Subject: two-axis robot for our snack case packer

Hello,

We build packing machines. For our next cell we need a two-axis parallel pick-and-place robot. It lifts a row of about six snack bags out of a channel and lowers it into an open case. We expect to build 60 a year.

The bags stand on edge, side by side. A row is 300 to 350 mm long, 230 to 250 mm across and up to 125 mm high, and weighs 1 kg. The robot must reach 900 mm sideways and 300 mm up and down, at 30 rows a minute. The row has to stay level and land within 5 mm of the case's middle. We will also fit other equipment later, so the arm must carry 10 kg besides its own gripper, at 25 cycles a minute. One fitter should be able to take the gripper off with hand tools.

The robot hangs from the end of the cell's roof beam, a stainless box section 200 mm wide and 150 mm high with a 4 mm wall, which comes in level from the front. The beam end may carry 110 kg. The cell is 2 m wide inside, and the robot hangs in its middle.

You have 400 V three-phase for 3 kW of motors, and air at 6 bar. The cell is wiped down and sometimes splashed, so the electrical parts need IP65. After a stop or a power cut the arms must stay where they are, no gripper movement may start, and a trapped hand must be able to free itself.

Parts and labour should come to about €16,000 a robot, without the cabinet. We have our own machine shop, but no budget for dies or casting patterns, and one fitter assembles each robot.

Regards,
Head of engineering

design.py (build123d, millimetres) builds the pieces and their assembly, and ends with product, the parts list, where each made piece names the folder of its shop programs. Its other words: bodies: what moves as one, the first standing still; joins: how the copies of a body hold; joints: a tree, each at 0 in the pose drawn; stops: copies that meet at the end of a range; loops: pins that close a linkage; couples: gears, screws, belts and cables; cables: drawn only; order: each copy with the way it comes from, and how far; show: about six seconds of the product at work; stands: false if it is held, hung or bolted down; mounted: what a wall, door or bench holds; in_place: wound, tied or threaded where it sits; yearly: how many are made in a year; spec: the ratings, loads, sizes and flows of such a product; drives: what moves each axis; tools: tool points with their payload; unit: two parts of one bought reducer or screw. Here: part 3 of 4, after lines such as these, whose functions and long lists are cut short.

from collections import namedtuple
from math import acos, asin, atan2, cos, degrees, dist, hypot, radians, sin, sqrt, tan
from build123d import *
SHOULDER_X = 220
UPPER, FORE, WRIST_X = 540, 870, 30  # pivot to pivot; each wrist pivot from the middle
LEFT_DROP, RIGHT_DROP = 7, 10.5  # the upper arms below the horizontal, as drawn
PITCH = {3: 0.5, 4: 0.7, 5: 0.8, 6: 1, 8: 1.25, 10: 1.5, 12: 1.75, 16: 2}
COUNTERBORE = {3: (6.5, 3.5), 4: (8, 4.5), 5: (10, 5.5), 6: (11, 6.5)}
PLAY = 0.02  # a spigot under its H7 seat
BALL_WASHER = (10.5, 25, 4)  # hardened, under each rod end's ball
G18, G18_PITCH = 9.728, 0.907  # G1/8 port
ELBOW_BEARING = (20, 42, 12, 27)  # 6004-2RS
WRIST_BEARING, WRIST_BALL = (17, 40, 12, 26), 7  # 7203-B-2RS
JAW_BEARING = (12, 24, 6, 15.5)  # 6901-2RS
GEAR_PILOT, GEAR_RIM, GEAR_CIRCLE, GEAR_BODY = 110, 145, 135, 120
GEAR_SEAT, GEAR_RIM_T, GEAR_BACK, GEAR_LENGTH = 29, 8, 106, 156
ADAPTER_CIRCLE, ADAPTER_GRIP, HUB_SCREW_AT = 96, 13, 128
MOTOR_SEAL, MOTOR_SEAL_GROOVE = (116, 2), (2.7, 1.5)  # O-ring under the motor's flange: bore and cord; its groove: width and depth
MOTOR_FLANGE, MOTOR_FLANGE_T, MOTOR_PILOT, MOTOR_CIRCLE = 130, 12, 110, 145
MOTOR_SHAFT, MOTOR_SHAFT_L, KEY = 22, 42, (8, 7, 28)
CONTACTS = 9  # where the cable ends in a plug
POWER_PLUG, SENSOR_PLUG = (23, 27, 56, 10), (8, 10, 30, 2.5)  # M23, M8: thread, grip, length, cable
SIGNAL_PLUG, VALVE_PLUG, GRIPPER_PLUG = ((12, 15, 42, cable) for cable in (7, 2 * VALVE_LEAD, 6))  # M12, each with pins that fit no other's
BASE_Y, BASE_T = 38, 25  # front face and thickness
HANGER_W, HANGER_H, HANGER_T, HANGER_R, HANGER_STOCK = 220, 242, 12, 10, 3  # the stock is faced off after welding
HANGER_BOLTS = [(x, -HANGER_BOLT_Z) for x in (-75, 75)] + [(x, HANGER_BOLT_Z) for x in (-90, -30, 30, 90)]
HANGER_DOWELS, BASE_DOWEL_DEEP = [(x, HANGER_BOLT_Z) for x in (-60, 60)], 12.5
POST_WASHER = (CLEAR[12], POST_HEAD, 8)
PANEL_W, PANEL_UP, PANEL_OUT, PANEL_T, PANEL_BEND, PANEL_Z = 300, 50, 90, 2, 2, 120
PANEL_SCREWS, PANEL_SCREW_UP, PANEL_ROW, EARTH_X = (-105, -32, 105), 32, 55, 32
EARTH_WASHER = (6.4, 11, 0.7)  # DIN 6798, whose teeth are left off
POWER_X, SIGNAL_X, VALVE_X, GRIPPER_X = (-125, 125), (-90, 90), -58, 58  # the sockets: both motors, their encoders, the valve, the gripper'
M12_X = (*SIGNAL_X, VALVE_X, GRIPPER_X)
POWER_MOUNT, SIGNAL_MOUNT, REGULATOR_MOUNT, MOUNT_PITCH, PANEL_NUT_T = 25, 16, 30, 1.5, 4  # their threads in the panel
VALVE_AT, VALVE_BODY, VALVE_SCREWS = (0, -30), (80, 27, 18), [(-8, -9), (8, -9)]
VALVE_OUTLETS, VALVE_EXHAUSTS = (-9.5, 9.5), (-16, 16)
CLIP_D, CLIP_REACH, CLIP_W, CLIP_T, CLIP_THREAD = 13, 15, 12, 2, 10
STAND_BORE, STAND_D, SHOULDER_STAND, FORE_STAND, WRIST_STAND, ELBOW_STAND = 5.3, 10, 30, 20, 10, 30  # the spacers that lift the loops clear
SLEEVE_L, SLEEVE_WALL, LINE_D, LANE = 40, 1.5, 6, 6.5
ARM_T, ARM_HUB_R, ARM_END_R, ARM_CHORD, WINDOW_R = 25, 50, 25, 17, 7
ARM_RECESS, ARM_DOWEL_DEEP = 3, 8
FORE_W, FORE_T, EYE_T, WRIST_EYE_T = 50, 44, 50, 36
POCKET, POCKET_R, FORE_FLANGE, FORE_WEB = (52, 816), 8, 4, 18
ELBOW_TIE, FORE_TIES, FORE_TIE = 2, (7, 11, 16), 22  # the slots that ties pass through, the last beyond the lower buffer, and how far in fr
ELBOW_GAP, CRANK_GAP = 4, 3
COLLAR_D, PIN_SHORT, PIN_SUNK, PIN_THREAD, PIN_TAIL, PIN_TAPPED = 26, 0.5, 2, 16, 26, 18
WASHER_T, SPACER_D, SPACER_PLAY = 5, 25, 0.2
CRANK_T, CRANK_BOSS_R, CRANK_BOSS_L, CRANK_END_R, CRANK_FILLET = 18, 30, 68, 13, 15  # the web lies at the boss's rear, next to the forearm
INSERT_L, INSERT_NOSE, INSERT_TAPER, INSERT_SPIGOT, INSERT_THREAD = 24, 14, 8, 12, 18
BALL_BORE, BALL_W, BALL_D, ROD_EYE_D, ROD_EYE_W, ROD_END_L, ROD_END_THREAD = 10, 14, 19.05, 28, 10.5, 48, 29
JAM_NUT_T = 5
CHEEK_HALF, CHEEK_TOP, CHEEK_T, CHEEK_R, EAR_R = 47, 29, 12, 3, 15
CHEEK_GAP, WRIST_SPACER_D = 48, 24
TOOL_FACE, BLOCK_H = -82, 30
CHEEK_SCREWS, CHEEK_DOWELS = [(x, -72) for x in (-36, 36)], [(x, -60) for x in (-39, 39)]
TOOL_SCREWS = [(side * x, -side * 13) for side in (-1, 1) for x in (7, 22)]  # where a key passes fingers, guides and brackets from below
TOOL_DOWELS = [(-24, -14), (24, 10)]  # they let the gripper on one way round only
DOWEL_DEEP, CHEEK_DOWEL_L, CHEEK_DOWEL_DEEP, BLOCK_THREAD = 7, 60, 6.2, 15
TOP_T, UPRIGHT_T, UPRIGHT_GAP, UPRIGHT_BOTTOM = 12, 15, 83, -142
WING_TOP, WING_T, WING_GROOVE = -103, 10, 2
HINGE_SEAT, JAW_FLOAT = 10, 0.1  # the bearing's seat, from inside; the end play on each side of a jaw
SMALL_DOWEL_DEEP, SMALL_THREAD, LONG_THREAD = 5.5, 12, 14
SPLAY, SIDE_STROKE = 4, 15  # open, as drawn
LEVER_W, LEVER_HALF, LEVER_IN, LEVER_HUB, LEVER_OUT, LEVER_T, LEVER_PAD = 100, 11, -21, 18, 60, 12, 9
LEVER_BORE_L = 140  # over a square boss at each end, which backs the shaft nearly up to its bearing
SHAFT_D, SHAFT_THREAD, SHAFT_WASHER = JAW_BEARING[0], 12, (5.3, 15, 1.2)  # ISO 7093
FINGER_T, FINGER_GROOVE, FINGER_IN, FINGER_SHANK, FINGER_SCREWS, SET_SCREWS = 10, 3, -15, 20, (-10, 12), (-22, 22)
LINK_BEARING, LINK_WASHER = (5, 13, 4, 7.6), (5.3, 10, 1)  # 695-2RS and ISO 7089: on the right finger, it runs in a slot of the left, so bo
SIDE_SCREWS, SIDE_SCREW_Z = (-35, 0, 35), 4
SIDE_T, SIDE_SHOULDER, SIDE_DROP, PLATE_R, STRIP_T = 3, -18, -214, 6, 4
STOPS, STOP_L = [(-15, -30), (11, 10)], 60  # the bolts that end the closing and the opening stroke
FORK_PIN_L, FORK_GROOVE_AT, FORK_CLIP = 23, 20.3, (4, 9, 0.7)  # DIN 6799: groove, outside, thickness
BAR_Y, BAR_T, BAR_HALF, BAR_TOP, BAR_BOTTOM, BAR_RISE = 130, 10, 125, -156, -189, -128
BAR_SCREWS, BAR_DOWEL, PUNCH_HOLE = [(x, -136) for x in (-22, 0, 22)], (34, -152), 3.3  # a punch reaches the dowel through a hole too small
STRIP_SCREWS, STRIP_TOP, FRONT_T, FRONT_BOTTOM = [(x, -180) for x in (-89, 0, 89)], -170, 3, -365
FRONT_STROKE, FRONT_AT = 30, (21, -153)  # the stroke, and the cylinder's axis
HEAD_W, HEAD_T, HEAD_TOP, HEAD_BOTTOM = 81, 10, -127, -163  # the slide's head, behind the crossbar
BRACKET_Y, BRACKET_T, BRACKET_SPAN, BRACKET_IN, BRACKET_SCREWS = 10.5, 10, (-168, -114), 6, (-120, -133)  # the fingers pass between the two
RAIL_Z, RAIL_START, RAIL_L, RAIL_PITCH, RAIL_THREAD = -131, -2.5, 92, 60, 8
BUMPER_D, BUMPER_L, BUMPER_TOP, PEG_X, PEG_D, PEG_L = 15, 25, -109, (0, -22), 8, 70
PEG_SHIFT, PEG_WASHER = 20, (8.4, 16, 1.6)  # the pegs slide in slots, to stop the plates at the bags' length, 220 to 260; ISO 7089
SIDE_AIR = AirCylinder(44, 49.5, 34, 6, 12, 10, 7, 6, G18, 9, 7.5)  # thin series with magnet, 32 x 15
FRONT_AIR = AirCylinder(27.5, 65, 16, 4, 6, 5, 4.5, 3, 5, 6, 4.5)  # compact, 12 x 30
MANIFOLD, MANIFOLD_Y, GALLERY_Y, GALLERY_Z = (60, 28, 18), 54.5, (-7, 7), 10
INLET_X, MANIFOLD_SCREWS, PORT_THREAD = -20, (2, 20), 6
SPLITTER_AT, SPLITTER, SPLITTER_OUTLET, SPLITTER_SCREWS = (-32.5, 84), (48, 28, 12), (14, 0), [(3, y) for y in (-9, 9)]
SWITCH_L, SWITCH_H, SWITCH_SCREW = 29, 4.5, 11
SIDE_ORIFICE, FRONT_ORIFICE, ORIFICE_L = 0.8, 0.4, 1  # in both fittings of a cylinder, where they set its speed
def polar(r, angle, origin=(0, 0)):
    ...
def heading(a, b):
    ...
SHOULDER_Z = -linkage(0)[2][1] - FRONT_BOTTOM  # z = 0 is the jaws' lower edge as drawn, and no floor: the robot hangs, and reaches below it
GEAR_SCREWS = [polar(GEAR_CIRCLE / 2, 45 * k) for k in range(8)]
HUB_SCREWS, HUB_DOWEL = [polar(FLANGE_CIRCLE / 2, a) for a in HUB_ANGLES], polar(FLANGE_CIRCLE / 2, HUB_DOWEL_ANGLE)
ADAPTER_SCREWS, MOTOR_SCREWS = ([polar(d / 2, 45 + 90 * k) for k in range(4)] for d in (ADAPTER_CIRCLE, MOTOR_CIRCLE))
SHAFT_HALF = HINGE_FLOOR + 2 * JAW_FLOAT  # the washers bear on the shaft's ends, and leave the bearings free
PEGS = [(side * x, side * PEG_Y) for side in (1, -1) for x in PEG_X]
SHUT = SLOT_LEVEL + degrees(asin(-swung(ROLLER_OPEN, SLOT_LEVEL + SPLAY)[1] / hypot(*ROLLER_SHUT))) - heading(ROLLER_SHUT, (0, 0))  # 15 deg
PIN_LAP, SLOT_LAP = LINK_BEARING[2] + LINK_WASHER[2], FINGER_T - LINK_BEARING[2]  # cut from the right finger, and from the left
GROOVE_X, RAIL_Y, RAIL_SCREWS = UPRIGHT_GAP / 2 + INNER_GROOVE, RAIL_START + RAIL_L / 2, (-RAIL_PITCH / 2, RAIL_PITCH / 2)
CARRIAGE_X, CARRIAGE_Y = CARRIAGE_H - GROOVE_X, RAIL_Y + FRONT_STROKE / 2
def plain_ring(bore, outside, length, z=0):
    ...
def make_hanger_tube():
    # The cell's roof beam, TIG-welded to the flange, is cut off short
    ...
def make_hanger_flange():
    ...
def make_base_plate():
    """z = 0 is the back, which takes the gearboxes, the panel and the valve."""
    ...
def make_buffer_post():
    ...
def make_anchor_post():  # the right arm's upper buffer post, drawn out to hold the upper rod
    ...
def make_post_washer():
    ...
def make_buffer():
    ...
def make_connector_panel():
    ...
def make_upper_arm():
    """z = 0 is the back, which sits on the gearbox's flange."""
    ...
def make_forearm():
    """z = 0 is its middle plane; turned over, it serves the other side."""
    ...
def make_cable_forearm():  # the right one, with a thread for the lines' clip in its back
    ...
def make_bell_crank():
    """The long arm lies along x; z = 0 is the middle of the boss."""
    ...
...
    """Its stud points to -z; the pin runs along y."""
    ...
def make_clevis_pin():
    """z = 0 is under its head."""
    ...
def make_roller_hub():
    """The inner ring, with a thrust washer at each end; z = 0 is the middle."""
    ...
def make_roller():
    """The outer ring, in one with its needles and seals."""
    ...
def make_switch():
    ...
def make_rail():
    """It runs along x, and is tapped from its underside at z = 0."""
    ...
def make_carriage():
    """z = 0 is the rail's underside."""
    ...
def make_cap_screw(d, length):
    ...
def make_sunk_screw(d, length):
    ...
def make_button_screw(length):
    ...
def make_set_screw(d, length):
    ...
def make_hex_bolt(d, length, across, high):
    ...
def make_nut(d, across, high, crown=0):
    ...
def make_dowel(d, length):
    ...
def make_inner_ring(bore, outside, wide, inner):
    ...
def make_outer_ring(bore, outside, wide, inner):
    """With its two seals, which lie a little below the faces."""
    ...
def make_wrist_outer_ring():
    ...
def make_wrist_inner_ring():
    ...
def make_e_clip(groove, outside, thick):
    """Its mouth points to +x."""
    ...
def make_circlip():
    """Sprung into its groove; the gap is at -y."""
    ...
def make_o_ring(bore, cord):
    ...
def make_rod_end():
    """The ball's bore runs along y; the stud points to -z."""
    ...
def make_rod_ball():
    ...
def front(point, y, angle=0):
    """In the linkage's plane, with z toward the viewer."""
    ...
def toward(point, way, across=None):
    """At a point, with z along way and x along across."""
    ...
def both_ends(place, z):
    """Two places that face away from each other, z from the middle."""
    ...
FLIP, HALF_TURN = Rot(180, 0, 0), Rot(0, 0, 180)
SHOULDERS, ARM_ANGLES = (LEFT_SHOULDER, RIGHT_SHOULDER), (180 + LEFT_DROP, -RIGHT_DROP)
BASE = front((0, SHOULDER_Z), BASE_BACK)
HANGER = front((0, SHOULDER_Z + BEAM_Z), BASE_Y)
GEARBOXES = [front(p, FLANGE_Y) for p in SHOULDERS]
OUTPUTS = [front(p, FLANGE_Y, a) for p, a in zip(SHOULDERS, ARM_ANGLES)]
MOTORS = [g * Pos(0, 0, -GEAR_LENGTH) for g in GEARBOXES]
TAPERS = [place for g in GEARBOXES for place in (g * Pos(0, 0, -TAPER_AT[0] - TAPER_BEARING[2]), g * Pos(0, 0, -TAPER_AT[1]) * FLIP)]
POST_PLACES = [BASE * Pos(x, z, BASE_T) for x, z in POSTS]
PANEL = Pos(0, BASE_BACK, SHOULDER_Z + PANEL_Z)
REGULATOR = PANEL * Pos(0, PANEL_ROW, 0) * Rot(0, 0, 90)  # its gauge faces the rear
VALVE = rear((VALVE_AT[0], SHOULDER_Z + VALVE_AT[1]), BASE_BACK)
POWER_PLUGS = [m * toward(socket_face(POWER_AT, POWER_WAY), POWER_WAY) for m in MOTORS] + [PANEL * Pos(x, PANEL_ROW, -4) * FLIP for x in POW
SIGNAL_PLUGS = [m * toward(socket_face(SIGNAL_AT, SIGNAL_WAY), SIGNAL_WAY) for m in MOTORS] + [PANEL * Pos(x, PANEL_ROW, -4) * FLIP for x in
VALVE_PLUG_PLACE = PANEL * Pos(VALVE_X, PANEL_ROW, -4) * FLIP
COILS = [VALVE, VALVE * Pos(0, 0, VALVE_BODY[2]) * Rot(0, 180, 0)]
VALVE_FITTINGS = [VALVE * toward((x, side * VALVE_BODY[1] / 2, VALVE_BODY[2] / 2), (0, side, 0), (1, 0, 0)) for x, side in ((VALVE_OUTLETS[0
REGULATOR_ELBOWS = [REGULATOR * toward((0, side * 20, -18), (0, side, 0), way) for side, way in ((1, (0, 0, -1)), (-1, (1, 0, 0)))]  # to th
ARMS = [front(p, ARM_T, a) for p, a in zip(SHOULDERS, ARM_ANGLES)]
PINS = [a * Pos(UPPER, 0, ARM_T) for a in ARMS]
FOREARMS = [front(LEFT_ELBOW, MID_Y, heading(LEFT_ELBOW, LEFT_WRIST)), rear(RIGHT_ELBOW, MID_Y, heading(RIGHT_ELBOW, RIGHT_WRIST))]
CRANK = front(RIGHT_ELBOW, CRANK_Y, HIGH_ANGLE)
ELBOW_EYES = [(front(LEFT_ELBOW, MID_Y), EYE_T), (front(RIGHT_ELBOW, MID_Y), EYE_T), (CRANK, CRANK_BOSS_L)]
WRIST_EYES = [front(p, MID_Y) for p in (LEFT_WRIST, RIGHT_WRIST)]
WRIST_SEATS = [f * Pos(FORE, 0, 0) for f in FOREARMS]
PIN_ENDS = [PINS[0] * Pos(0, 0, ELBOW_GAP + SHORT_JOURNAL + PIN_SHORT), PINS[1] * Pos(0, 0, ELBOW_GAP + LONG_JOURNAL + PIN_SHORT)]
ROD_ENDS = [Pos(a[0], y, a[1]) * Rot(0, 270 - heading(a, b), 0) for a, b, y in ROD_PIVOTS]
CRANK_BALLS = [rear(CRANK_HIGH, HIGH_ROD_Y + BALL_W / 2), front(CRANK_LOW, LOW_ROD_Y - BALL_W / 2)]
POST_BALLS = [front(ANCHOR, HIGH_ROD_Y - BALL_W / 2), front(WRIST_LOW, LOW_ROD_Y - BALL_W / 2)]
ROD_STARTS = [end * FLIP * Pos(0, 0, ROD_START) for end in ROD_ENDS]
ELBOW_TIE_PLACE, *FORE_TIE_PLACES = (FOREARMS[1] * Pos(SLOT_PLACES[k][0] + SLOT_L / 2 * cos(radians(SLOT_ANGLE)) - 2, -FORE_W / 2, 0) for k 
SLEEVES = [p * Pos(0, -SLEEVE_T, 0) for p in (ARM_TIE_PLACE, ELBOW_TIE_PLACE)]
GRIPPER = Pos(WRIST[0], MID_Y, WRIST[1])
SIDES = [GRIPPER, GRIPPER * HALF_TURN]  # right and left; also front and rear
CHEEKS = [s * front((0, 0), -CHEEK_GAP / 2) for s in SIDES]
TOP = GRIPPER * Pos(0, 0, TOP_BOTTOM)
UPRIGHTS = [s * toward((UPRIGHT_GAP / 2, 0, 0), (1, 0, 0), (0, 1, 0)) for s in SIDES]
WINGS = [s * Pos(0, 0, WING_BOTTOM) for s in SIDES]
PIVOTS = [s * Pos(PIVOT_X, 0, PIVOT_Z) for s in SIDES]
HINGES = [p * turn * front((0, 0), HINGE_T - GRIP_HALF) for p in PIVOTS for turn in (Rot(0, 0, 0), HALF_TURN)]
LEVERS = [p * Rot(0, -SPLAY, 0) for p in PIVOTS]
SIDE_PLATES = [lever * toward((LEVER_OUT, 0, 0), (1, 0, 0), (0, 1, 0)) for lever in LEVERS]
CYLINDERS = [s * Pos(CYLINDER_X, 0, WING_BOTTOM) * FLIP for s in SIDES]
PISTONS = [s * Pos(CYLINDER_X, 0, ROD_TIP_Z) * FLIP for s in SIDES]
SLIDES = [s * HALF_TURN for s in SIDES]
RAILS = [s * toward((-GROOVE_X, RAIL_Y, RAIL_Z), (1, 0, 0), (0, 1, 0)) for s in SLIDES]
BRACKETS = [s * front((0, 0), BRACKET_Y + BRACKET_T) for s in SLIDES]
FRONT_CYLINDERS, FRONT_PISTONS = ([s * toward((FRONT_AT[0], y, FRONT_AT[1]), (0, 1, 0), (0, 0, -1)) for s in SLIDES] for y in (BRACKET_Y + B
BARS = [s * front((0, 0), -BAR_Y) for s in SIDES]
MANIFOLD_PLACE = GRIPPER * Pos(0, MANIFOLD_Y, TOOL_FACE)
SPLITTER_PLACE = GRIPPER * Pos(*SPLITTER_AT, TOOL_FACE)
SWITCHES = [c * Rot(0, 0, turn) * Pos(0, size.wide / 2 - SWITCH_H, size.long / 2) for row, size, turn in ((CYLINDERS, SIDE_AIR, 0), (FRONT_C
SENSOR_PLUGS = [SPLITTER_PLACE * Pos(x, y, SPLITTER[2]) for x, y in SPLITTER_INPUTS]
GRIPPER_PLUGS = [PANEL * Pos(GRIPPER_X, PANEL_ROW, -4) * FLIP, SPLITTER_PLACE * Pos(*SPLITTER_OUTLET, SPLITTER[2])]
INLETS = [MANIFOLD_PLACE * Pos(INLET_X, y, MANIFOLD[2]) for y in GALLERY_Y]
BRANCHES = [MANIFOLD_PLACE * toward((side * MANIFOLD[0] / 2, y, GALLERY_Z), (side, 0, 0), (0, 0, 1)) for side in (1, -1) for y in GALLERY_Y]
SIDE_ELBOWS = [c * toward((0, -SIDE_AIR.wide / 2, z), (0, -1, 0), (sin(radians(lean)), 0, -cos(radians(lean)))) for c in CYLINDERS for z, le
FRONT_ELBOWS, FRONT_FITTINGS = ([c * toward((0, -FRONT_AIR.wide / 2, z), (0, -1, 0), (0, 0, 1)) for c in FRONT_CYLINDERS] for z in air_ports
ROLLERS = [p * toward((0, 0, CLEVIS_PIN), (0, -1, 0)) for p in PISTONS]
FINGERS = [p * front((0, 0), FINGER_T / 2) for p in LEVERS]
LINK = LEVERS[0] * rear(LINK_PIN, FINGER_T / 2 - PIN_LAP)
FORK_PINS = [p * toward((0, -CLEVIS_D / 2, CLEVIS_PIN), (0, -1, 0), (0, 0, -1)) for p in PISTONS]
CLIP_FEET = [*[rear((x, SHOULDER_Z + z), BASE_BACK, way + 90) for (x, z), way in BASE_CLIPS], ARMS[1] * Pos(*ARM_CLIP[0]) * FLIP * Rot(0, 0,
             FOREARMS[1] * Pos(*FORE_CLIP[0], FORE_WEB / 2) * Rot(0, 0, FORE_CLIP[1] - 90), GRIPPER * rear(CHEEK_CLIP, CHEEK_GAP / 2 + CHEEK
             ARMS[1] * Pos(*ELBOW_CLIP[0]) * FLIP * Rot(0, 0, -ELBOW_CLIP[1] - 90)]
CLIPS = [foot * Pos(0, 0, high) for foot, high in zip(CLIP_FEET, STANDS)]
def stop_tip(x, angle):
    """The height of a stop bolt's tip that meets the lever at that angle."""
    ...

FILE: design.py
# The jaws stall on a row of 290 or more, so it gets their whole force at any length. The closing bolts are met only by empty jaws, 40 further in.
STOP_TIPS = [stop_tip(STOPS[0][0], -SHUT), stop_tip(STOPS[1][0], SPLAY)]

if __name__ == "__main__":
    cap = {size: make_cap_screw(*size) for size in ((3, 12), (3, 25), (4, 8), (4, 12), (4, 20), (4, 25), (5, 12), (5, 16), (5, 20), (5, 25), (5, 30), (5, 40), (6, 12), (6, 20), (6, 25), (8, 25), (10, 35), (12, 30), (12, 35))}
    button = {length: make_button_screw(length) for length in (10, 16)}
    dowel = {size: make_dowel(*size) for size in ((4, 10), (6, 12), (6, 16), (6, CHEEK_DOWEL_L), (10, 20))}
    sunk = {length: make_sunk_screw(6, length) for length in (20, 25)}
    housing, output, planet, stage, sun = make_gearbox_housing(), make_gearbox_output(), make_gearbox_planet(), make_gearbox_first_stage(), make_gearbox_input()
    cup, cone, adapter, motor_frame, rotor = make_gearbox_cup(), make_gearbox_cone(), make_motor_adapter(), make_motor_frame(), make_motor_rotor()
    upper_arm, insert, rod_end, ball = make_upper_arm(), make_rod_insert(), make_rod_end(), make_rod_ball()
    upright, wing, hinge, lever, bumper = make_upright(), make_wing_plate(), make_hinge_block(), make_jaw_lever(), make_bumper()
    jam_nut, stop_nut, peg_nut, ball_washer = make_nut(10, 16, JAM_NUT_T), make_nut(5, 8, 2.5), make_nut(PEG_D, 13, 4), plain_ring(*BALL_WASHER)
    m12_socket = make_socket(SIGNAL_PLUG[0], SIGNAL_MOUNT)
    elbow_bearings = [place for eye, length in ELBOW_EYES for place in both_ends(eye, length / 2 - ELBOW_BEARING[2])]
    wrist_bearings = [place for seat_place in WRIST_SEATS for place in both_ends(seat_place, 0)]
    peg_faces = [place for x, y in PEGS for place in both_ends(TOP * Pos(x, y, TOP_T / 2), TOP_T / 2)]
    jaw_bearings = [place * Pos(0, 0, HINGE_SEAT - JAW_BEARING[2]) for place in HINGES]
    shaft_ends, lever_ends = ([place for p in PIVOTS for place in both_ends(p * Rot(90, 0, 0), y)] for y in (SHAFT_HALF, LEVER_BORE_L / 2))
    sunk_3, sunk_4, sunk_5, sunk_6 = (COUNTERBORE[d][1] for d in (3, 4, 5, 6))

    assembly = Compound(children=[
        HANGER * Pos(0, 0, HANGER_T) * make_hanger_tube(),  # Hanger tube-1
        HANGER * make_hanger_flange(),  # Hanger flange-1
        BASE * make_base_plate(),  # Base plate-1
        *[HANGER * Pos(x, z, DOWEL_DEEP - 20) * dowel[10, 20] for x, z in HANGER_DOWELS],  # Base dowel
        *[HANGER * Pos(x, z, HANGER_T) * cap[12, 35] for x, z in HANGER_BOLTS],  # Base screw

        *[g * housing for g in GEARBOXES],  # Gearbox housing
        *[o * output for o in OUTPUTS],  # Gearbox output
        *[o * Pos(*polar(PLANET_ORBIT, 120 * k), PLANET_Z[0]) * planet for o in OUTPUTS for k in range(3)],  # Gearbox planet
        *[g * stage for g in GEARBOXES],  # Gearbox first stage
        *[g * sun for g in GEARBOXES],  # Gearbox input
        *[g * make_gearbox_input_bearing() for g in GEARBOXES],  # Gearbox input bearing
        *[t * cup for t in TAPERS],  # Gearbox bearing cup
        *[t * cone for t in TAPERS],  # Gearbox bearing cone
        *[g * make_gearbox_seal() for g in GEARBOXES],  # Gearbox seal
        *[g * Pos(x, y, -GEAR_SEAT - GEAR_RIM_T) * FLIP * cap[5, 20] for g in GEARBOXES for x, y in GEAR_SCREWS],  # Gearbox screw
        *[g * adapter for g in GEARBOXES],  # Motor adapter
        *[g * Pos(x, y, -GEAR_BACK - ADAPTER_GRIP) * FLIP * cap[6, 25] for g in GEARBOXES for x, y in ADAPTER_SCREWS],  # Adapter screw
        *[g * toward((0, HUB_R, -HUB_SCREW_AT), (0, 1, 0)) * make_set_screw(6, 6) for g in GEARBOXES],  # Hub set screw
        *[g * toward((0, GEAR_BODY / 2, -HUB_SCREW_AT), (0, 1, 0)) * make_access_plug() for g in GEARBOXES],  # Access plug
        *[m * Pos(0, 0, MOTOR_SEAL_GROOVE[1] / 2) * make_o_ring(*MOTOR_SEAL) for m in MOTORS],  # Motor O-ring
        *[m * motor_frame for m in MOTORS],  # Motor frame
        *[m * make_motor_stator() for m in MOTORS],  # Motor stator
        *[m * rotor for m in MOTORS],  # Motor rotor
        *[m * toward((0, MOTOR_SHAFT / 2 - 4, MOTOR_SHAFT_L - 2 - KEY[2] / 2), (0, 1, 0), (1, 0, 0)) * make_motor_key() for m in MOTORS],  # Motor key
        *[m * make_motor_front_bearing() for m in MOTORS],  # Motor front bearing
        *[m * make_motor_rear_bearing() for m in MOTORS],  # Motor rear bearing
        *[m * make_motor_brake() for m in MOTORS],  # Motor brake
        *[m * make_motor_encoder() for m in MOTORS],  # Motor encoder
        *[m * make_motor_cap() for m in MOTORS],  # Motor cap
        *[m * Pos(x, y, -MOTOR_FLANGE_T) * FLIP * cap[8, 25] for m in MOTORS for x, y in MOTOR_SCREWS],  # Motor screw

        *[p * make_buffer_post() for p in POST_PLACES[:3]],  # Buffer post
        POST_PLACES[3] * make_anchor_post(),  # Anchor post-1
        *[p * make_buffer() for p in POST_PLACES],  # Buffer
        *[p * Pos(0, 0, -BASE_T) * FLIP * make_post_washer() for p in POST_PLACES],  # Post washer
        *[p * Pos(0, 0, -BASE_T - POST_WASHER[2]) * FLIP * cap[12, 30] for p in POST_PLACES],  # Post screw

        PANEL * make_connector_panel(),  # Connector panel-1
        *[PANEL * toward((x, PANEL_T, PANEL_SCREW_UP), (0, 1, 0)) * cap[5, 12] for x in PANEL_SCREWS],  # Panel screw
        PANEL * toward((EARTH_X, PANEL_T, PANEL_SCREW_UP), (0, 1, 0)) * plain_ring(*EARTH_WASHER),  # Earth washer-1
        PANEL * toward((EARTH_X, PANEL_T + EARTH_WASHER[2], PANEL_SCREW_UP), (0, 1, 0)) * cap[6, 12],  # Earth screw-1
        *[PANEL * Pos(x, PANEL_ROW, 0) * make_socket(POWER_PLUG[0], POWER_MOUNT) for x in POWER_X],  # Power socket
        *[PANEL * Pos(x, PANEL_ROW, PANEL_T) * make_nut(POWER_MOUNT, 30, PANEL_NUT_T) for x in POWER_X],  # Power socket nut
        *[PANEL * Pos(x, PANEL_ROW, 0) * m12_socket for x in SIGNAL_X],  # Signal socket
        PANEL * Pos(VALVE_X, PANEL_ROW, 0) * m12_socket,  # Valve socket-1
        PANEL * Pos(GRIPPER_X, PANEL_ROW, 0) * m12_socket,  # Gripper socket-1
        *[PANEL * Pos(x, PANEL_ROW, PANEL_T) * make_nut(SIGNAL_MOUNT, 19, PANEL_NUT_T) for x in M12_X],  # Signal socket nut
        *[p * make_plug(*POWER_PLUG) for p in POWER_PLUGS],  # Power plug
        *[p * make_plug(*SIGNAL_PLUG) for p in SIGNAL_PLUGS],  # Signal plug
        VALVE_PLUG_PLACE * make_plug(*VALVE_PLUG),  # Valve plug-1
        *[p * make_plug(*GRIPPER_PLUG) for p in GRIPPER_PLUGS],  # Gripper plug
        REGULATOR * make_regulator(),  # Regulator-1
        REGULATOR * Pos(0, 0, PANEL_T) * make_nut(REGULATOR_MOUNT, 36, PANEL_NUT_T),  # Regulator nut-1
        *[p * make_elbow_fitting(G18, 6) for p in REGULATOR_ELBOWS],  # Regulator elbow
        VALVE * make_valve_body(),  # Valve body-1
        *[p * make_valve_coil() for p in COILS],  # Valve coil
        *[VALVE * Pos(x, y, VALVE_BODY[2]) * cap[3, 25] for x, y in VALVE_SCREWS],  # Valve screw
        *[p * make_straight_fitting(G18, 6) for p in VALVE_FITTINGS],  # Air fitting
        *[VALVE * toward((x, -VALVE_BODY[1] / 2, VALVE_BODY[2] / 2), (0, -1, 0), (1, 0, 0)) * make_silencer() for x in VALVE_EXHAUSTS],  # Silencer
        *[p * make_p_clip() for p in CLIPS],  # P-clip
        CLIPS[0] * Pos(0, 0, CLIP_T) * cap[5, 12],  # Clip screw-1
        *[p * plain_ring(STAND_BORE, STAND_D, SHOULDER_STAND) for p in CLIP_FEET[1:3]],  # Shoulder stand-off
        *[p * Pos(0, 0, CLIP_T) * cap[5, 40] for p in CLIPS[1:3]],  # Shoulder clip screw
        CLIP_FEET[3] * plain_ring(STAND_BORE, STAND_D, FORE_STAND),  # Forearm stand-off-1
        CLIPS[3] * Pos(0, 0, CLIP_T) * cap[5, 30],  # Forearm clip screw-1
        CLIP_FEET[4] * plain_ring(STAND_BORE, STAND_D, WRIST_STAND),  # Wrist stand-off-1
        CLIPS[4] * Pos(0, 0, CLIP_T) * cap[5, 20],  # Wrist clip screw-1
        CLIP_FEET[5] * plain_ring(STAND_BORE, STAND_D, ELBOW_STAND),  # Elbow stand-off-1
        CLIPS[5] * Pos(0, 0, CLIP_T) * cap[5, 40],  # Elbow clip screw-1

        *[a * upper_arm for a in ARMS],  # Upper arm
        *[o * Pos(*HUB_DOWEL, -ARM_DOWEL_DEEP - 1) * dowel[6, 16] for o in OUTPUTS],  # Hub dowel
        *[a * Pos(x, y, ARM_T - COUNTERBORE[6][1]) * cap[6, 25] for a in ARMS for x, y in HUB_SCREWS],  # Hub screw
        PINS[0] * make_elbow_pin(),  # Elbow pin-1
        PINS[1] * make_crank_pin(),  # Crank pin-1
        *[p * Pos(0, 0, -ARM_T) * FLIP * plain_ring(17, 30, 3) for p in PINS],  # Nut washer
        *[p * Pos(0, 0, -ARM_T - 3) * FLIP * make_nut(PIN_THREAD, 24, 14.8, 4.8) for p in PINS],  # Pin nut
        *[p * make_pin_washer() for p in PIN_ENDS],  # Pin washer
        *[p * Pos(0, 0, WASHER_T) * cap[6, 20] for p in PIN_ENDS],  # Pin screw
        FOREARMS[0] * make_forearm(),  # Forearm-1
        FOREARMS[1] * make_cable_forearm(),  # Cable forearm-1
        CRANK * make_bell_crank(),  # Bell crank-1
        *[p * make_outer_ring(*ELBOW_BEARING) for p in elbow_bearings],  # Elbow outer ring
        *[p * make_inner_ring(*ELBOW_BEARING) for p in elbow_bearings],  # Elbow inner ring
        *[eye * Pos(0, 0, -ELBOW_SPACER[2] / 2) * make_elbow_spacer() for eye, _ in ELBOW_EYES[:2]],  # Elbow spacer
        CRANK * Pos(0, 0, -CRANK_SPACER[2] / 2) * make_crank_spacer(),  # Crank spacer-1
        CRANK * Pos(0, 0, -CRANK_BOSS_L / 2 - CRANK_GAP) * make_crank_ring(),  # Crank ring-1
        *[p * make_sleeve() for p in SLEEVES],  # Sleeve
        SLEEVES[0] * make_tie(ARM_CHORD + SLEEVE_T, ARM_T),  # Arm tie-1
        SLEEVES[1] * make_tie(FORE_TIE + SLEEVE_T, FORE_T),  # Elbow tie-1
        *[p * make_tie(FORE_TIE, FORE_T) for p in FORE_TIE_PLACES],  # Forearm tie

        ROD_STARTS[0] * Pos(0, 0, INSERT_L) * make_upper_rod(),  # Upper rod-1
        ROD_STARTS[2] * Pos(0, 0, INSERT_L) * make_lower_rod(),  # Lower rod-1
        *[p * insert for p in ROD_STARTS[::2]],  # Rod insert
        *[p * insert for p in ROD_STARTS[1::2]],  # Left-hand rod insert
        *[p * FLIP * jam_nut for p in ROD_STARTS[::2]],  # Jam nut
        *[p * FLIP * jam_nut for p in ROD_STARTS[1::2]],  # Left-hand jam nut
        *[p * rod_end for p in ROD_ENDS[::2]],  # Rod end
        *[p * rod_end for p in ROD_ENDS[1::2]],  # Left-hand rod end
        *[p * ball for p in ROD_ENDS[::2]],  # Rod ball
        *[p * ball for p in ROD_ENDS[1::2]],  # Left-hand rod ball
        *[p * Pos(0, 0, -BALL_W) * FLIP * ball_washer for p in POST_BALLS],  # Rod washer
        POST_BALLS[0] * cap[10, 35],  # Anchor screw-1
        POST_BALLS[1] * cap[10, 35],  # Rod screw-1
        *[p * Pos(0, 0, -BALL_W) * FLIP * ball_washer for p in CRANK_BALLS],  # Crank washer
        *[p * cap[10, 35] for p in CRANK_BALLS],  # Crank screw

        *[p * make_wrist_outer_ring() for p in wrist_bearings],  # Wrist outer ring
        *[p * make_wrist_inner_ring() for p in wrist_bearings],  # Wrist inner ring
        *[p * Pos(0, 0, WRIST_BEARING[2]) * make_circlip() for p in WRIST_SEATS],  # Wrist circlip
        *[eye * Pos(0, 0, z) * make_wrist_spacer() for z in (-CHEEK_GAP / 2, WRIST_BEARING[2]) for eye in WRIST_EYES],  # Wrist spacer
        *[eye * make_wrist_pin() for eye in WRIST_EYES],  # Wrist pin
        CHEEKS[0] * make_front_cheek(),  # Front cheek-1
        CHEEKS[1] * make_rear_cheek(),  # Rear cheek-1
        GRIPPER * Pos(0, 0, TOOL_FACE) * make_tool_block(),  # Tool block-1
        *[c * Pos(x, z, CHEEK_T) * sunk[20] for c in CHEEKS for x, z in WRIST_PINS],  # Wrist screw
        *[c * Pos(x, z, CHEEK_T) * sunk[25] for c in CHEEKS for x, z in CHEEK_SCREWS],  # Cheek screw
        *[GRIPPER * front(at, CHEEK_DOWEL_L / 2) * dowel[6, CHEEK_DOWEL_L] for at in CHEEK_DOWELS],  # Cheek dowel

        TOP * make_top_plate(),  # Top plate-1
        *[TOP * Pos(x, y, TOP_T + (DOWEL_DEEP - SMALL_DOWEL_DEEP - 12) / 2) * dowel[6, 12] for x, y in TOOL_DOWELS],  # Tool dowel
        *[TOP * Pos(x, y, 0) * FLIP * cap[8, 25] for x, y in TOOL_SCREWS],  # Tool screw
        *[GRIPPER * Pos(x, y, BUMPER_TOP - BUMPER_L + PEG_L) * make_hex_bolt(PEG_D, PEG_L, 13, 5.3) for x, y in PEGS],  # Peg
        *[p * plain_ring(*PEG_WASHER) for p in peg_faces],  # Peg washer
        *[p * Pos(0, 0, PEG_WASHER[2]) * peg_nut for p in peg_faces],  # Peg nut
        *[GRIPPER * Pos(x, y, BUMPER_TOP) * peg_nut for x, y in PEGS],  # Bumper nut
        *[GRIPPER * Pos(x, y, BUMPER_TOP - BUMPER_L) * bumper for x, y in PEGS[::2]],  # White bumper
        *[GRIPPER * Pos(x, y, BUMPER_TOP - BUMPER_L) * bumper for x, y in PEGS[1::2]],  # Black bumper
        *[u * upright for u in UPRIGHTS],  # Upright
        *[TOP * Pos(x, y, TOP_T - sunk_5) * cap[5, 16] for x, y in TOP_SCREWS],  # Upright screw
        *[TOP * Pos(x, y, -SMALL_DOWEL_DEEP) * dowel[4, 10] for x, y in TOP_DOWELS],  # Upright dowel
        *[w * wing for w in WINGS],  # Wing plate
        *[u * Pos(x, y, 0) * FLIP * cap[5, 25] for u in UPRIGHTS for x, y in UPRIGHT_WING_HOLES],  # Wing screw
        *[h * hinge for h in HINGES],  # Hinge block
        *[w * Pos(x, y, WING_T - sunk_5) * cap[5, 16] for w in WINGS for x, y in WING_HINGE_HOLES],  # Hinge screw
        *[w * Pos(x, y, -SMALL_DOWEL_DEEP) * dowel[4, 10] for w in WINGS for x, y in WING_DOWELS],  # Hinge dowel
        *[p * make_outer_ring(*JAW_BEARING) for p in jaw_bearings],  # Jaw outer ring
        *[p * make_inner_ring(*JAW_BEARING) for p in jaw_bearings],  # Jaw inner ring
        *[p * plain_ring(*SHAFT_WASHER) for p in shaft_ends],  # Shaft washer
        *[p * Pos(0, 0, SHAFT_WASHER[2]) * button[10] for p in shaft_ends],  # Shaft screw
        *[p * make_jaw_spacer() for p in lever_ends],  # Jaw spacer
        *[p * Rot(90, 0, 0) * make_jaw_shaft() for p in LEVERS],  # Jaw shaft
        *[p * lever for p in LEVERS],  # Jaw lever
        *[p * FLIP * Pos(0, y, (SHAFT_D - PLAY) / 2 + 6) * make_set_screw(5, 6) for p in LEVERS for y in SET_SCREWS],  # Lever set screw
        FINGERS[0] * make_jaw_finger(),  # Jaw finger-1
        FINGERS[1] * make_slotted_finger(),  # Slotted finger-1
        *[p * Pos(x, 0, LEVER_HALF - sunk_4) * cap[4, 25] for p in LEVERS for x in FINGER_SCREWS],  # Finger screw
        LINK * plain_ring(*LINK_WASHER),  # Link washer-1
        LINK * Pos(0, 0, LINK_WASHER[2]) * make_outer_ring(*LINK_BEARING),  # Link outer ring-1
        LINK * Pos(0, 0, LINK_WASHER[2]) * make_inner_ring(*LINK_BEARING),  # Link inner ring-1
        LINK * Pos(0, 0, PIN_LAP) * button[10],  # Link screw-1
        *[p * make_side_plate() for p in SIDE_PLATES],  # Side plate
        *[p * Pos(0, 0, SIDE_T) * make_side_strip() for p in SIDE_PLATES],  # Side strip
        *[p * Pos(x, SIDE_SCREW_Z, SIDE_T + STRIP_T) * button[16] for p in SIDE_PLATES for x in SIDE_SCREWS],  # Side screw
        *[s * Pos(x, y, z + STOP_L) * make_hex_bolt(5, STOP_L, 8, 3.5) for s in SIDES for (x, y), z in zip(WING_STOPS, STOP_TIPS)],  # Stop bolt
        *[s * Pos(x, y, WING_TOP) * stop_nut for s in SIDES for x, y in WING_STOPS],  # Stop nut
        *[c * make_air_cylinder(SIDE_AIR) for c in CYLINDERS],  # Side cylinder
        *[w * Pos(x, y, WING_T - sunk_6) * cap[6, 12] for w in WINGS for x, y in WING_CYLINDER_HOLES],  # Cylinder screw
        *[p * make_piston(SIDE_AIR) for p in PISTONS],  # Side piston
        *[p * make_roller_hub() for p in ROLLERS],  # Roller hub
        *[p * make_roller() for p in ROLLERS],  # Roller
        *[p * make_clevis() for p in PISTONS],  # Clevis
        *[p * make_clevis_pin() for p in FORK_PINS],  # Clevis pin
        *[p * Pos(0, 0, -FORK_GROOVE_AT - FORK_CLIP[2]) * make_e_clip(*FORK_CLIP) for p in FORK_PINS],  # Clevis clip
        *[p * make_switch() for p in SWITCHES],  # Jaw switch
        *[p * toward((0, 4, SWITCH_SCREW), (0, 1, 0)) * make_set_screw(3, 4) for p in SWITCHES],  # Switch screw
        *[r * make_rail() for r in RAILS],  # Jaw rail
        *[u * Pos(x, y, UPRIGHT_T - sunk_5) * cap[5, 12] for u in UPRIGHTS for x, y in UPRIGHT_RAIL_HOLES],  # Rail screw
        *[r * Pos(CARRIAGE_Y - RAIL_Y, 0, 0) * make_carriage() for r in RAILS],  # Jaw carriage
        *[s * make_jaw_slide() for s in SLIDES],  # Jaw slide
        *[s * toward((x - sunk_4, y, z), (1, 0, 0)) * cap[4, 8] for s in SLIDES for x, y, z in LEG_HOLES],  # Carriage screw
        *[b * make_cylinder_bracket() for b in BRACKETS],  # Cylinder bracket
        *[u * Pos(x, y, UPRIGHT_T - sunk_5) * cap[5, 16] for u in reversed(UPRIGHTS) for x, y in UPRIGHT_BRACKET_HOLES],  # Bracket screw
        *[c * make_air_cylinder(FRONT_AIR) for c in FRONT_CYLINDERS],  # Front cylinder
        *[b * Pos(x, y, BRACKET_T - sunk_4) * cap[4, 12] for b in BRACKETS for x, y in BRACKET_HOLES],  # Front cylinder screw
        *[p * make_piston(FRONT_AIR) for p in FRONT_PISTONS],  # Front piston
        *[p * Pos(0, 0, HEAD_T - sunk_3) * cap[3, 12] for p in FRONT_PISTONS],  # Piston screw
        *[b * make_crossbar() for b in BARS],  # Crossbar
        *[b * Pos(*BAR_DOWEL, -SMALL_DOWEL_DEEP) * dowel[4, 10] for b in BARS],  # Crossbar dowel
        *[b * Pos(x, z, BAR_T - sunk_5) * cap[5, 12] for b in BARS for x, z in BAR_SCREWS],  # Crossbar screw
        *[b * Pos(0, 0, BAR_T) * make_front_plate() for b in BARS],  # Front plate
        *[b * Pos(0, 0, BAR_T + FRONT_T) * make_front_strip() for b in BARS],  # Front strip
        *[b * Pos(x, z, BAR_T + FRONT_T + STRIP_T) * button[16] for b in BARS for x, z in STRIP_SCREWS],  # Strip screw
        MANIFOLD_PLACE * make_manifold(),  # Manifold-1
        *[MANIFOLD_PLACE * Pos(x, 0, MANIFOLD[2]) * cap[4, 25] for x in MANIFOLD_SCREWS],  # Manifold screw
        *[p * make_inlet_fitting() for p in INLETS],  # Inlet fitting

        *[p * make_branch_fitting() for p in BRANCHES],  # Branch fitting
        *[p * make_elbow_fitting(G18, 4, SIDE_ORIFICE) for p in SIDE_ELBOWS],  # Side elbow
        *[p * make_elbow_fitting(5, 4, FRONT_ORIFICE) for p in FRONT_ELBOWS],  # Cylinder elbow
        *[p * make_straight_fitting(5, 4, FRONT_ORIFICE) for p in FRONT_FITTINGS],  # Cylinder fitting
        SPLITTER_PLACE * make_splitter(),  # Sensor splitter-1
        *[SPLITTER_PLACE * Pos(x, y, SPLITTER[2]) * cap[4, 20] for x, y in SPLITTER_SCREWS],  # Splitter screw
        *[p * make_plug(*SENSOR_PLUG) for p in SENSOR_PLUGS],  # Sensor plug
    ])


# ================================================================ product
ALUMINIUM, HARD_ALUMINIUM, SHEET_ALUMINIUM, ACETAL = "aluminium 6061-T6", "aluminium 7075-T6", "aluminium 5052-H32", "acetal (POM)"
STAINLESS, TURNING_STAINLESS, PIN_STEEL = "stainless steel 304", "stainless steel 303", "stainless steel 420"
BRIGHT, BLASTED, GREY, DARK = "aluminium", "#c3c5bd anodised aluminium", "#a2a29d anodised aluminium", "#6d6d68 anodised aluminium"
GEARBOX = "planetary gearbox size 110, flange output ISO 9409-1-63, two stages 40:1, 1 arcmin, 270 N m rated, 480 to accelerate, food-grade grease"
MOTOR = "AC servo motor 1.5 kW 400 V, 3000 rpm, 4.8 N m, 24 V brake, 17-bit multi-turn encoder, PTC thermal protector, IP65"
SIDE_CYLINDER = "short-stroke air cylinder, thin series with magnet, bore 32, stroke 15, rod 12 tapped M6, pulls 415 N at 6 bar"
FRONT_CYLINDER = "compact air cylinder with magnet, bore 12, stroke 30, rod 6 tapped M3, pulls 51 N at 6 bar"
GUIDE = f"profile rail and carriage 15, standard, {RAIL_L} long, tapped from below, 11.4 kN, tipping moment 100 N m, food-grade grease"
WRIST_PAIR = "angular contact ball bearing 7203-B-2RS, 17 x 40 x 12, ground for pairing with a light preload, static load 5.5 kN"
TRACK_ROLLER = "yoke track roller NATR5-PP, 5 x 16 x 12, sealed, 3.1 kN, food-grade grease"
VALVE_NAME = "air valve 5/3, ports G1/8, springs to a middle that vents both outlets, two coils 24 V DC 3 W"
M12_KINDS = {"Signal": "A-coded, 8 pins", "Valve": "B-coded, 5 pins", "Gripper": "A-coded, 12 pins"}
ROD_END, LEFT_ROD_END = (f"rod end M10, male, {hand}-hand, bore 10, 14 kN" for hand in ("right", "left"))
ALONG_Y = [0, 1, 0]


def made(folder, material=ALUMINIUM, finish=BLASTED):
    return {"folder": folder, "material": material, "finish": finish}


def steel(folder, material=TURNING_STAINLESS):
    return made(folder, material, "stainless steel")


def standard(name, finish="stainless steel"):
    return {"bought": name, "finish": finish}


def unit(name, material, finish, grams, threads=(), **more):
    return {"bought": name, "material": material, "finish": finish, "grams": grams, **({"threads": list(threads)} if threads else {}), **more}


def thread(d, start, way, deep, male=False, pitch=None, **more):
    return {"male": male, "d": d, "pitch": pitch or PITCH.get(d, G18_PITCH), "from": list(start), "to": [a + deep * b for a, b in zip(start, way)], **more}


def stud(d):
    return [thread(d, (0, 0, 0), (0, 0, -1), 4 if d == 5 else 6, True)]


def plug_thread(plug, start=(0, 0, 0), way=(0, 0, 1), male=False):
    return thread(plug[0], start, way, 8, male, 1)


def mount_thread(d):
    return thread(d, (0, 0, 0), (0, 0, 1), 9, True, MOUNT_PITCH)


def cylinder_threads(size, screws):
    return [thread(size.thread, (x, y, 0), ABOVE, 2 * size.thread) for x, y in screws] + [thread(size.port, (0, -size.wide / 2, z), BACK, size.port_deep) for z in air_ports(size)]


def piston_thread(size):
    return [thread(size.rod_thread, (0, 0, 0), BELOW, size.rod_thread + 6)]


def of(name, *numbers):
    """Copies by number; a pair stands for all from the first to the last."""
    return [f"{name}-{k}" for n in numbers for k in (range(n[0], n[1] + 1) if isinstance(n, tuple) else [n])]


def share(k, *names):
    """The copies that side k has of each piece, given by its name or as (name, copies a side)."""
    return [copy for name in names for piece, count in [name if isinstance(name, tuple) else (name, 1)] for copy in of(piece, (count * (k - 1) + 1, count * k))]


def put(copies, way, travel=60, **more):
    return {"put": copies, "from": list(way), "travel": travel, **more}


def way_of(place, local=(0, 0, 1)):
    return [round(v, 6) for v in (place * Pos(*local)).position - place.position]


def spot(place, local=(0, 0, 0)):
    return [round(v, 3) for v in (place * Pos(*local)).position]


def hinge_at(name, on, moves, point, y, **more):
    return {"name": name, "type": "hinge", "on": on, "moves": moves, "at": [point[0], y, point[1]], "axis": ALONG_Y, **more}


def loop_at(first, second, point, y):
    return {"between": [first, second], "at": [point[0], y, point[1]], "axis": ALONG_Y}


def slot_at(first, second, at, place, ends):
    return {"between": [first, second], "type": "slot", "at": at, "axis": ALONG_Y, "along": way_of(place, polar(1, heading(*ends)))}


FRONT, BACK, ABOVE, BELOW = (0, -1, 0), (0, 1, 0), (0, 0, 1), (0, 0, -1)
GEARBOX_PARTS = ("Gearbox housing", "Gearbox output", ("Gearbox planet", 3), "Gearbox first stage", "Gearbox input", "Gearbox input bearing", ("Gearbox bearing cup", 2), ("Gearbox bearing cone", 2), "Gearbox seal")
MOTOR_PARTS = ("Motor frame", "Motor stator", "Motor rotor", "Motor key", "Motor front bearing", "Motor rear bearing", "Motor brake", "Motor encoder", "Motor cap")
ARM_PARTS = ("Upper arm", "Gearbox output", ("Gearbox planet", 3), ("Gearbox bearing cone", 2), "Hub dowel", ("Hub screw", 12), "Nut washer", "Pin nut", "Pin washer", "Pin screw", ("Elbow inner ring", 2), "Elbow spacer")
FOREARM_PARTS = (("Elbow outer ring", 2), ("Wrist outer ring", 2), "Wrist circlip")
ROD_PARTS = ("Rod insert", "Left-hand rod insert", "Jam nut", "Left-hand jam nut", "Rod end", "Left-hand rod end")
SIDE_JAW_PARTS = ("Jaw lever", "Jaw shaft", ("Jaw spacer", 2), ("Jaw inner ring", 2), ("Shaft washer", 2), ("Shaft screw", 2), ("Lever set screw", 2), ("Finger screw", 2), "Side plate", "Side strip", ("Side screw", 3))
FRONT_JAW_PARTS = ("Jaw slide", "Jaw carriage", ("Carriage screw", 4), "Front piston", "Piston screw", "Crossbar", "Crossbar dowel", ("Crossbar screw", 3), "Front plate", "Front strip", ("Strip screw", 3))
WRIST_PARTS = (("Front cheek", 1), ("Rear cheek", 1), ("Tool block", 1), ("Wrist pin", 2), ("Wrist inner ring", 4), ("Wrist spacer", 4), ("Wrist screw", 4), ("Cheek screw", 4), ("Cheek dowel", 2), "Rod screw", "Wrist stand-off", "Wrist clip screw",
               "Top plate", ("Tool dowel", 2), ("Tool screw", 4), ("Peg", 4), ("Peg washer", 8), ("Peg nut", 8), ("Bumper nut", 4), ("White bumper", 2), ("Black bumper", 2), ("Upright", 2), ("Upright screw", 8), ("Upright dowel", 4),
               ("Wing plate", 2), ("Wing screw", 6), ("Hinge block", 4), ("Hinge screw", 8), ("Hinge dowel", 4), ("Jaw outer ring", 4), ("Stop bolt", 4), ("Stop nut", 4), ("Side cylinder", 2), ("Cylinder screw", 8),
               ("Jaw switch", 4), ("Switch screw", 4), ("Jaw rail", 2), ("Rail screw", 4), ("Cylinder bracket", 2), ("Bracket screw", 4), ("Front cylinder", 2), ("Front cylinder screw", 8),
               "Manifold", ("Manifold screw", 2), ("Inlet fitting", 2), ("Branch fitting", 4), ("Side elbow", 4), ("Cylinder elbow", 2), ("Cylinder fitting", 2), "Sensor splitter", ("Splitter screw", 2), ("Sensor plug", 4))
POST_NAMES = of("Buffer post", (1, 3)) + ["Anchor post-1"]
FOREARM_NAMES, FINGER_NAMES = ("Forearm-1", "Cable forearm-1"), ("Jaw finger-1", "Slotted finger-1")
ARM_SIDES, JAW_SIDES, JAW_ENDS = ((1, "left"), (2, "right")), ((1, "right"), (2, "left")), ((1, "front"), (2, "rear"))


def drive_steps(k):
    return [put(share(k, *GEARBOX_PARTS), BACK, 90), put(share(k, ("Gearbox screw", 8)), BACK, 100), put(share(k, "Motor adapter"), BACK), put(share(k, ("Adapter screw", 4)), BACK, 80),
            put(share(k, "Motor O-ring"), BACK, 10), put(share(k, *MOTOR_PARTS), BACK), put(share(k, ("Motor screw", 4)), BACK, 230), put(share(k, "Hub set screw"), ABOVE), put(share(k, "Access plug"), ABOVE, 20)]


def bearing(kind, n):
    return [f"{kind} {ring} ring-{n}" for ring in ("outer", "inner")]


def eye_steps(first, spacer):
    """An elbow eye's two bearings, each pressed home to the shoulder, with the spacer between them."""
    return [put(bearing("Elbow", first + 1), BACK, 30), put([spacer], FRONT, 80), put(bearing("Elbow", first), FRONT, 30)]


def forearm_steps(k):
    """The wrist's pair goes into its one seat, and the circlip in after it."""
    mouth = way_of(FOREARMS[k - 1])
    return {"group": f"forearm {k}", "steps": [{"put": [FOREARM_NAMES[k - 1]]}, *eye_steps(2 * k - 1, f"Elbow spacer-{k}"),
                                               put(bearing("Wrist", 2 * k), mouth, 40), put(bearing("Wrist", 2 * k - 1), mouth, 30), put(share(k, "Wrist circlip"), mouth, 15)]}


def arm_steps(k, pin):
    return [put(share(k, "Hub dowel"), FRONT, 20), put(share(k, "Upper arm"), FRONT), put(share(k, ("Hub screw", 12)), FRONT, 40), put([pin], FRONT), put(share(k, "Nut washer"), BACK, 40), put(share(k, "Pin nut"), BACK, 40),
            forearm_steps(k), put([f"@forearm {k}"], FRONT, 140)]


def rod_steps(k, tube):
    steps = [{"put": [tube]}]
    ends = list(zip(("Rod insert", "Left-hand rod insert"), ("Jam nut", "Left-hand jam nut"), ("Rod", "Left-hand rod"), ROD_ENDS[2 * k - 2:]))
    steps += [put(share(k, insert), way_of(place), 30) for insert, _, _, place in ends]
    for _, nut, name, place in ends:
        steps += [{"group": f"{name} end {k}", "steps": [{"put": share(k, f"{name} end", f"{name} ball")}, put(share(k, nut), way_of(place, BELOW), 30)]}, put([f"@{name} end {k}"], way_of(place), 30)]
    return {"group": f"rod {k}", "steps": steps}


def front_cylinder_steps(k):
    """The cylinder of the front or rear jaw on its bracket, with its fittings and switch."""
    rod, ports, switch = way_of(FRONT_CYLINDERS[k - 1]), way_of(FRONT_ELBOWS[k - 1]), k + 2
    return {"group": f"front cylinder {k}", "steps": [
        {"put": share(k, "Front cylinder", "Front piston")}, put(share(switch, "Jaw switch"), rod, 60), put(share(switch, "Switch screw"), BELOW, 10), put(share(k, "Cylinder elbow", "Cylinder fitting"), ports, 8),
        put(share(k, "Cylinder bracket"), [-v for v in rod], 20), put(share(k, ("Front cylinder screw", 4)), [-v for v in rod], 20)]}


def hinge_steps(k):
    """A side jaw's lever on its shaft, with a spacer and a hinge block slid on from each end."""
    along, up = way_of(SIDES[k - 1], BACK), way_of(LEVERS[k - 1])
    steps = [{"put": share(k, "Jaw lever")}, put([FINGER_NAMES[k - 1]], [-v for v in up], 20), put(share(k, ("Finger screw", 2)), up, 40), put(share(k, "Roller hub", "Roller"), along, 20), put(share(k, "Jaw shaft"), along, 180)]
    for n, way in ((2 * k - 1, [-v for v in along]), (2 * k, along)):
        block = {"group": f"hinge block {n}", "steps": [{"put": share(n, "Hinge block")}, put(share(n, "Jaw outer ring", "Jaw inner ring"), [-v for v in way], 20), put(share(n, "Hinge dowel"), ABOVE, 15)]}
        steps += [put(share(n, "Jaw spacer"), way, 50), block, put([f"@hinge block {n}"], way, 30), put(share(n, "Shaft washer"), way, 20), put(share(n, "Shaft screw"), way, 20)]
    return {"group": f"hinge {k}", "steps": steps}


def side_steps(k):
    """One side of the gripper: wing and upright, one jaw's guide and the other's cylinder, and the side jaw."""
    out, along, other = way_of(SIDES[k - 1], (1, 0, 0)), way_of(SIDES[k - 1], BACK), 3 - k
    inward = [-v for v in out]
    return {"group": f"side {k}", "steps": [
        {"put": share(k, "Upright")}, front_cylinder_steps(other), put([f"@front cylinder {other}"], inward, 30), put(share(other, ("Bracket screw", 2)), out, 100),
        put(share(k, "Wing plate"), out, 20), put(share(k, ("Wing screw", 3)), inward, 30),
        put(share(k, "Jaw rail", "Jaw carriage"), inward, 20), put(share(k, ("Rail screw", 2)), out, 100), put(share(k, "Jaw slide"), inward, 20), put(share(k, ("Carriage screw", 4)), inward, 20),
        put(share(k, "Side cylinder", "Side piston"), BELOW), put(share(k, ("Cylinder screw", 4)), ABOVE, 30), put(share(k, "Clevis"), BELOW, 20), put(share(k, "Jaw switch"), BELOW, 50),
        put(share(k, "Switch screw"), [-v for v in along], 20), put(share(k, ("Side elbow", 2)), along, 8),
        hinge_steps(k), put([f"@hinge {k}"], BELOW, 90), put(share(k, ("Hinge screw", 4)), ABOVE, 30), put(share(k, ("Lever set screw", 2)), way_of(LEVERS[k - 1], BELOW), 20),
        put(share(k, "Clevis pin"), along, 25), put(share(k, "Clevis clip"), BELOW, 15), put(share(k, ("Stop nut", 2)), ABOVE, 10), put(share(k, ("Stop bolt", 2)), ABOVE, 50), put(share(k, ("Upright dowel", 2)), ABOVE, 15)]}


def gripper_steps():
    """The whole gripper is built aside, and comes off again by four screws from below."""
    return {"group": "gripper", "steps": [
        {"put": ["Top plate-1"]}, put(of("Peg washer", 1, 3, 5, 7), ABOVE, 10), put(of("Peg nut", 1, 3, 5, 7), ABOVE, 10), put(of("Peg", (1, 4)), ABOVE, 70),
        put(of("Peg washer", 2, 4, 6, 8), BELOW, 45), put(of("Peg nut", 2, 4, 6, 8), BELOW, 45), put(of("Bumper nut", (1, 4)), BELOW, 30), put(of("White bumper", 1, 2) + of("Black bumper", 1, 2), BELOW, 30),
        *[step for k in (1, 2) for step in (side_steps(k), put([f"@side {k}"], BELOW, 100), put(share(k, ("Upright screw", 4)), ABOVE, 30))],
        put(["Link washer-1"], BACK, 15), put(bearing("Link", 1), BACK, 15), put(["Link screw-1"], BACK, 20), *jaw_steps(1), *jaw_steps(2),
        {"group": "air block", "steps": [{"put": ["Manifold-1"]}, *screwed_in("Inlet fitting", INLETS), *screwed_in("Branch fitting", BRANCHES)]},
        put(["@air block"], ABOVE, 30), put(of("Manifold screw", 1, 2), ABOVE, 45), put(["Sensor splitter-1"], ABOVE, 20), put(of("Splitter screw", 1, 2), ABOVE, 30)]}


def jaw_steps(k):
    side, end = way_of(SIDE_PLATES[k - 1]), way_of(BARS[k - 1])
    return [put(share(k, "Side plate"), side, 20), put(share(k, "Side strip"), side, 20), put(share(k, ("Side screw", 3)), side, 30),
            put(share(k, "Piston screw"), end, 20), put(share(k, "Crossbar dowel"), end, 15), put(share(k, "Crossbar"), end, 20), put(share(k, ("Crossbar screw", 3)), end, 30),
            put(share(k, "Front plate"), end, 20), put(share(k, "Front strip"), end, 20), put(share(k, ("Strip screw", 3)), end, 30)]


def screwed_in(name, places, travel=15):
    return [put([f"{name}-{k}"], way_of(place), travel) for k, place in enumerate(places, 1)]


def clip_steps(n, stand, screw):
    return [put([stand], BACK, 20), put([f"P-clip-{n}"], BACK, 20), put([screw], BACK, 45)]


def reach(x, down):
    """The shoulders' values that put the wrist at x, so far below the shoulders."""
    move = {}
    for name, side, drop in (("left shoulder", -1, LEFT_DROP), ("right shoulder", 1, RIGHT_DROP)):
        out = side * x + WRIST_X - SHOULDER_X
        far = hypot(out, down)
        move[name] = round(drop - degrees(atan2(down, out)) + degrees(acos((UPPER ** 2 + far ** 2 - FORE ** 2) / (2 * UPPER * far))), 1)
    return move


def jaws(shut):
    """The left side jaw goes with the right one, through the link."""
    return {"right clamp": shut * SIDE_STROKE, **{f"{end} jaw": shut * FRONT_STROKE for _, end in JAW_ENDS}}


def via(body, place, local=(0, 0, 0), way=(0, 0, 1)):
    return [body, spot(place, local), way_of(place, way)]


def leaves(body, place, z):
    return via(body, place, (0, 0, z))


def enters(body, place, z):
    return via(body, place, (0, 0, z), BELOW)


def from_plug(body, place, plug):
    return [leaves(body, place, z) for z in (CONTACTS, plug[2])]


def to_plug(body, place, plug):
    return [enters(body, place, z) for z in (plug[2], CONTACTS)]


def behind(x, y, z, way):
    """A point of the frame, with z from the shoulders."""
    return via("frame", Pos(0, 0, SHOULDER_Z), (x, y, z), Vector(way).normalized())


def on_gripper(x, y, z, way):
    return via("wrist", GRIPPER, (x, y, z), Vector(way).normalized())


def line(d, finish, *through):
    return {"d": d, "finish": finish, "through": list(through)}


def motor_cables(k):
    """Power with brake, and encoder; each hangs in a drip loop and rises to the panel."""
    x, inward = SHOULDERS[k][0], (1, -1)[k]
    power = ([behind(x - 74, 188, -50, BELOW), behind(x - 15, 165, -105, (1, -0.2, 0)), behind(POWER_X[0], 125, -40, (0.2, -0.2, 1))] if k == 0 else
             [behind(x - 88, 194, -52, (-0.2, -0.1, -1)), behind(x - 96, 153, -92, FRONT), behind(POWER_X[1], 115, -52, ABOVE)])
    signal = [behind(x - 50, 355, -110, (0.45, -0.15, -1)), behind(x - 18, 335, -135, (1, -0.9, 0)), behind(x + 2, 297, -103, (0.1, -0.8, 1)), behind(x + 15 * inward, 235, -80, (0.4 * inward, -1, 0.1)),
              behind(SIGNAL_X[k], 135, -10, (0, -0.5, 1))]
    return [line(POWER_PLUG[3], "black rubber", *from_plug("frame", POWER_PLUGS[k], POWER_PLUG), *power, *to_plug("frame", POWER_PLUGS[k + 2], POWER_PLUG)),
            line(SIGNAL_PLUG[3], "black rubber", *from_plug("frame", SIGNAL_PLUGS[k], SIGNAL_PLUG), *signal, *to_plug("frame", SIGNAL_PLUGS[k + 2], SIGNAL_PLUG))]


def through_clip(body, n, k, turn):
    """Line k of the three that fill clip n, where it enters and where it leaves."""
    x, z = polar(LINE_D / sqrt(3), turn - 120 * k, (-CLIP_REACH, CLIP_D / 2 + CLIP_T))
    return [via(body, CLIPS[n], (x, y, z), (0, 1, 0)) for y in (-CLIP_W / 2, CLIP_W / 2)]


def through_sleeve(body, n, z):
    return [via(body, SLEEVES[n], (x, SLEEVE_T / 2, z), (1, 0, 0)) for x in (-SLEEVE_L / 2, SLEEVE_L / 2)]


def down_the_arm(k):
    """Line k of three: over the right gearbox, in a loop to the upper arm, round the elbow, along the forearm's rear pocket, and in a bow to the rear cheek.

    Each joint is crossed in a free bow between two clips or sleeves, some 50 in radius, so that no plug, fitting or bare tie takes any bending.
    The upper arm folds over the forearm's back, but never past its outer flange. So the lines cross its plane outside that flange, are tied there, and only then climb into the pocket.
    """
    arm, fore, lane = ARMS[1], FOREARMS[1], LANE * (1 - k)
    aside, back = polar(LINE_D / sqrt(3), 120 - 120 * k)
    wrist_bow = ((3, 50), (-1, 59), (-2.5, 53))[k]  # bowed to the rear, for slack where the two clips are furthest apart
    outside, climb, rim = -FORE_W / 2 - 3.1, 200 + 25 * k, FORE_T / 2
    pocket = (-FORE_W / 2 + FORE_FLANGE + 15 - 6 * k, FORE_WEB / 2 + 3.3)
    return [*through_clip("frame", 0, k, 120), behind(SHOULDER_X, 87 + back, 118 + aside, (1, 0.1, 0)), *through_clip("frame", 1, k, 120),
            via("right arm", arm, (120 + 0.7 * aside, 1.6 * aside - 116, -55 - 1.3 * back), (1, -0.45, 0.25)), *through_clip("right arm", 2, k, 120),
            via("right arm", arm, (292, 1.2 * aside - 14, -34 - 1.7 * back), (1, -0.25, 0.25)), via("right arm", arm, (331 + 0.5 * lane, -37.5 + 0.2 * aside, -9 - lane), (1, -0.35, 0.85)), *through_sleeve("right arm", 0, -lane),
            via("right arm", arm, (UPPER - 82 - 0.7 * lane, 0.7 * aside - 34, -13 - 0.7 * lane), (1, 0.05, -1.05)), *through_clip("right arm", 5, k, 120),
            via("right forearm", fore, (0.4 * lane - aside - 3, -68 - 0.9 * lane, 40 + 0.5 * lane), (0.2, -0.4, -1)), via("right forearm", fore, (62, -55 - 0.4 * lane - 0.7 * aside, lane - 7), (1, 0.45, -0.1)), *through_sleeve("right forearm", 1, lane),
            via("right forearm", fore, (climb + 20, outside, rim), (1, 0, 0.35)), via("right forearm", fore, (climb + 42, (FORE_FLANGE - FORE_W) / 2, rim + 3.4), (1, 0.35, 0)),
            via("right forearm", fore, (climb + 84 - 10 * k, pocket[0], rim), (1, 0, -0.25)),
            *[via("right forearm", fore, (s, *pocket), (1, 0, 0)) for s in (climb + 115 - 10 * k, 520, 715)],
            *through_clip("right forearm", 3, k, 210), via("right forearm", fore, (839, *wrist_bow), (1, 0, 0.15)), *through_clip("wrist", 4, k, 180)]
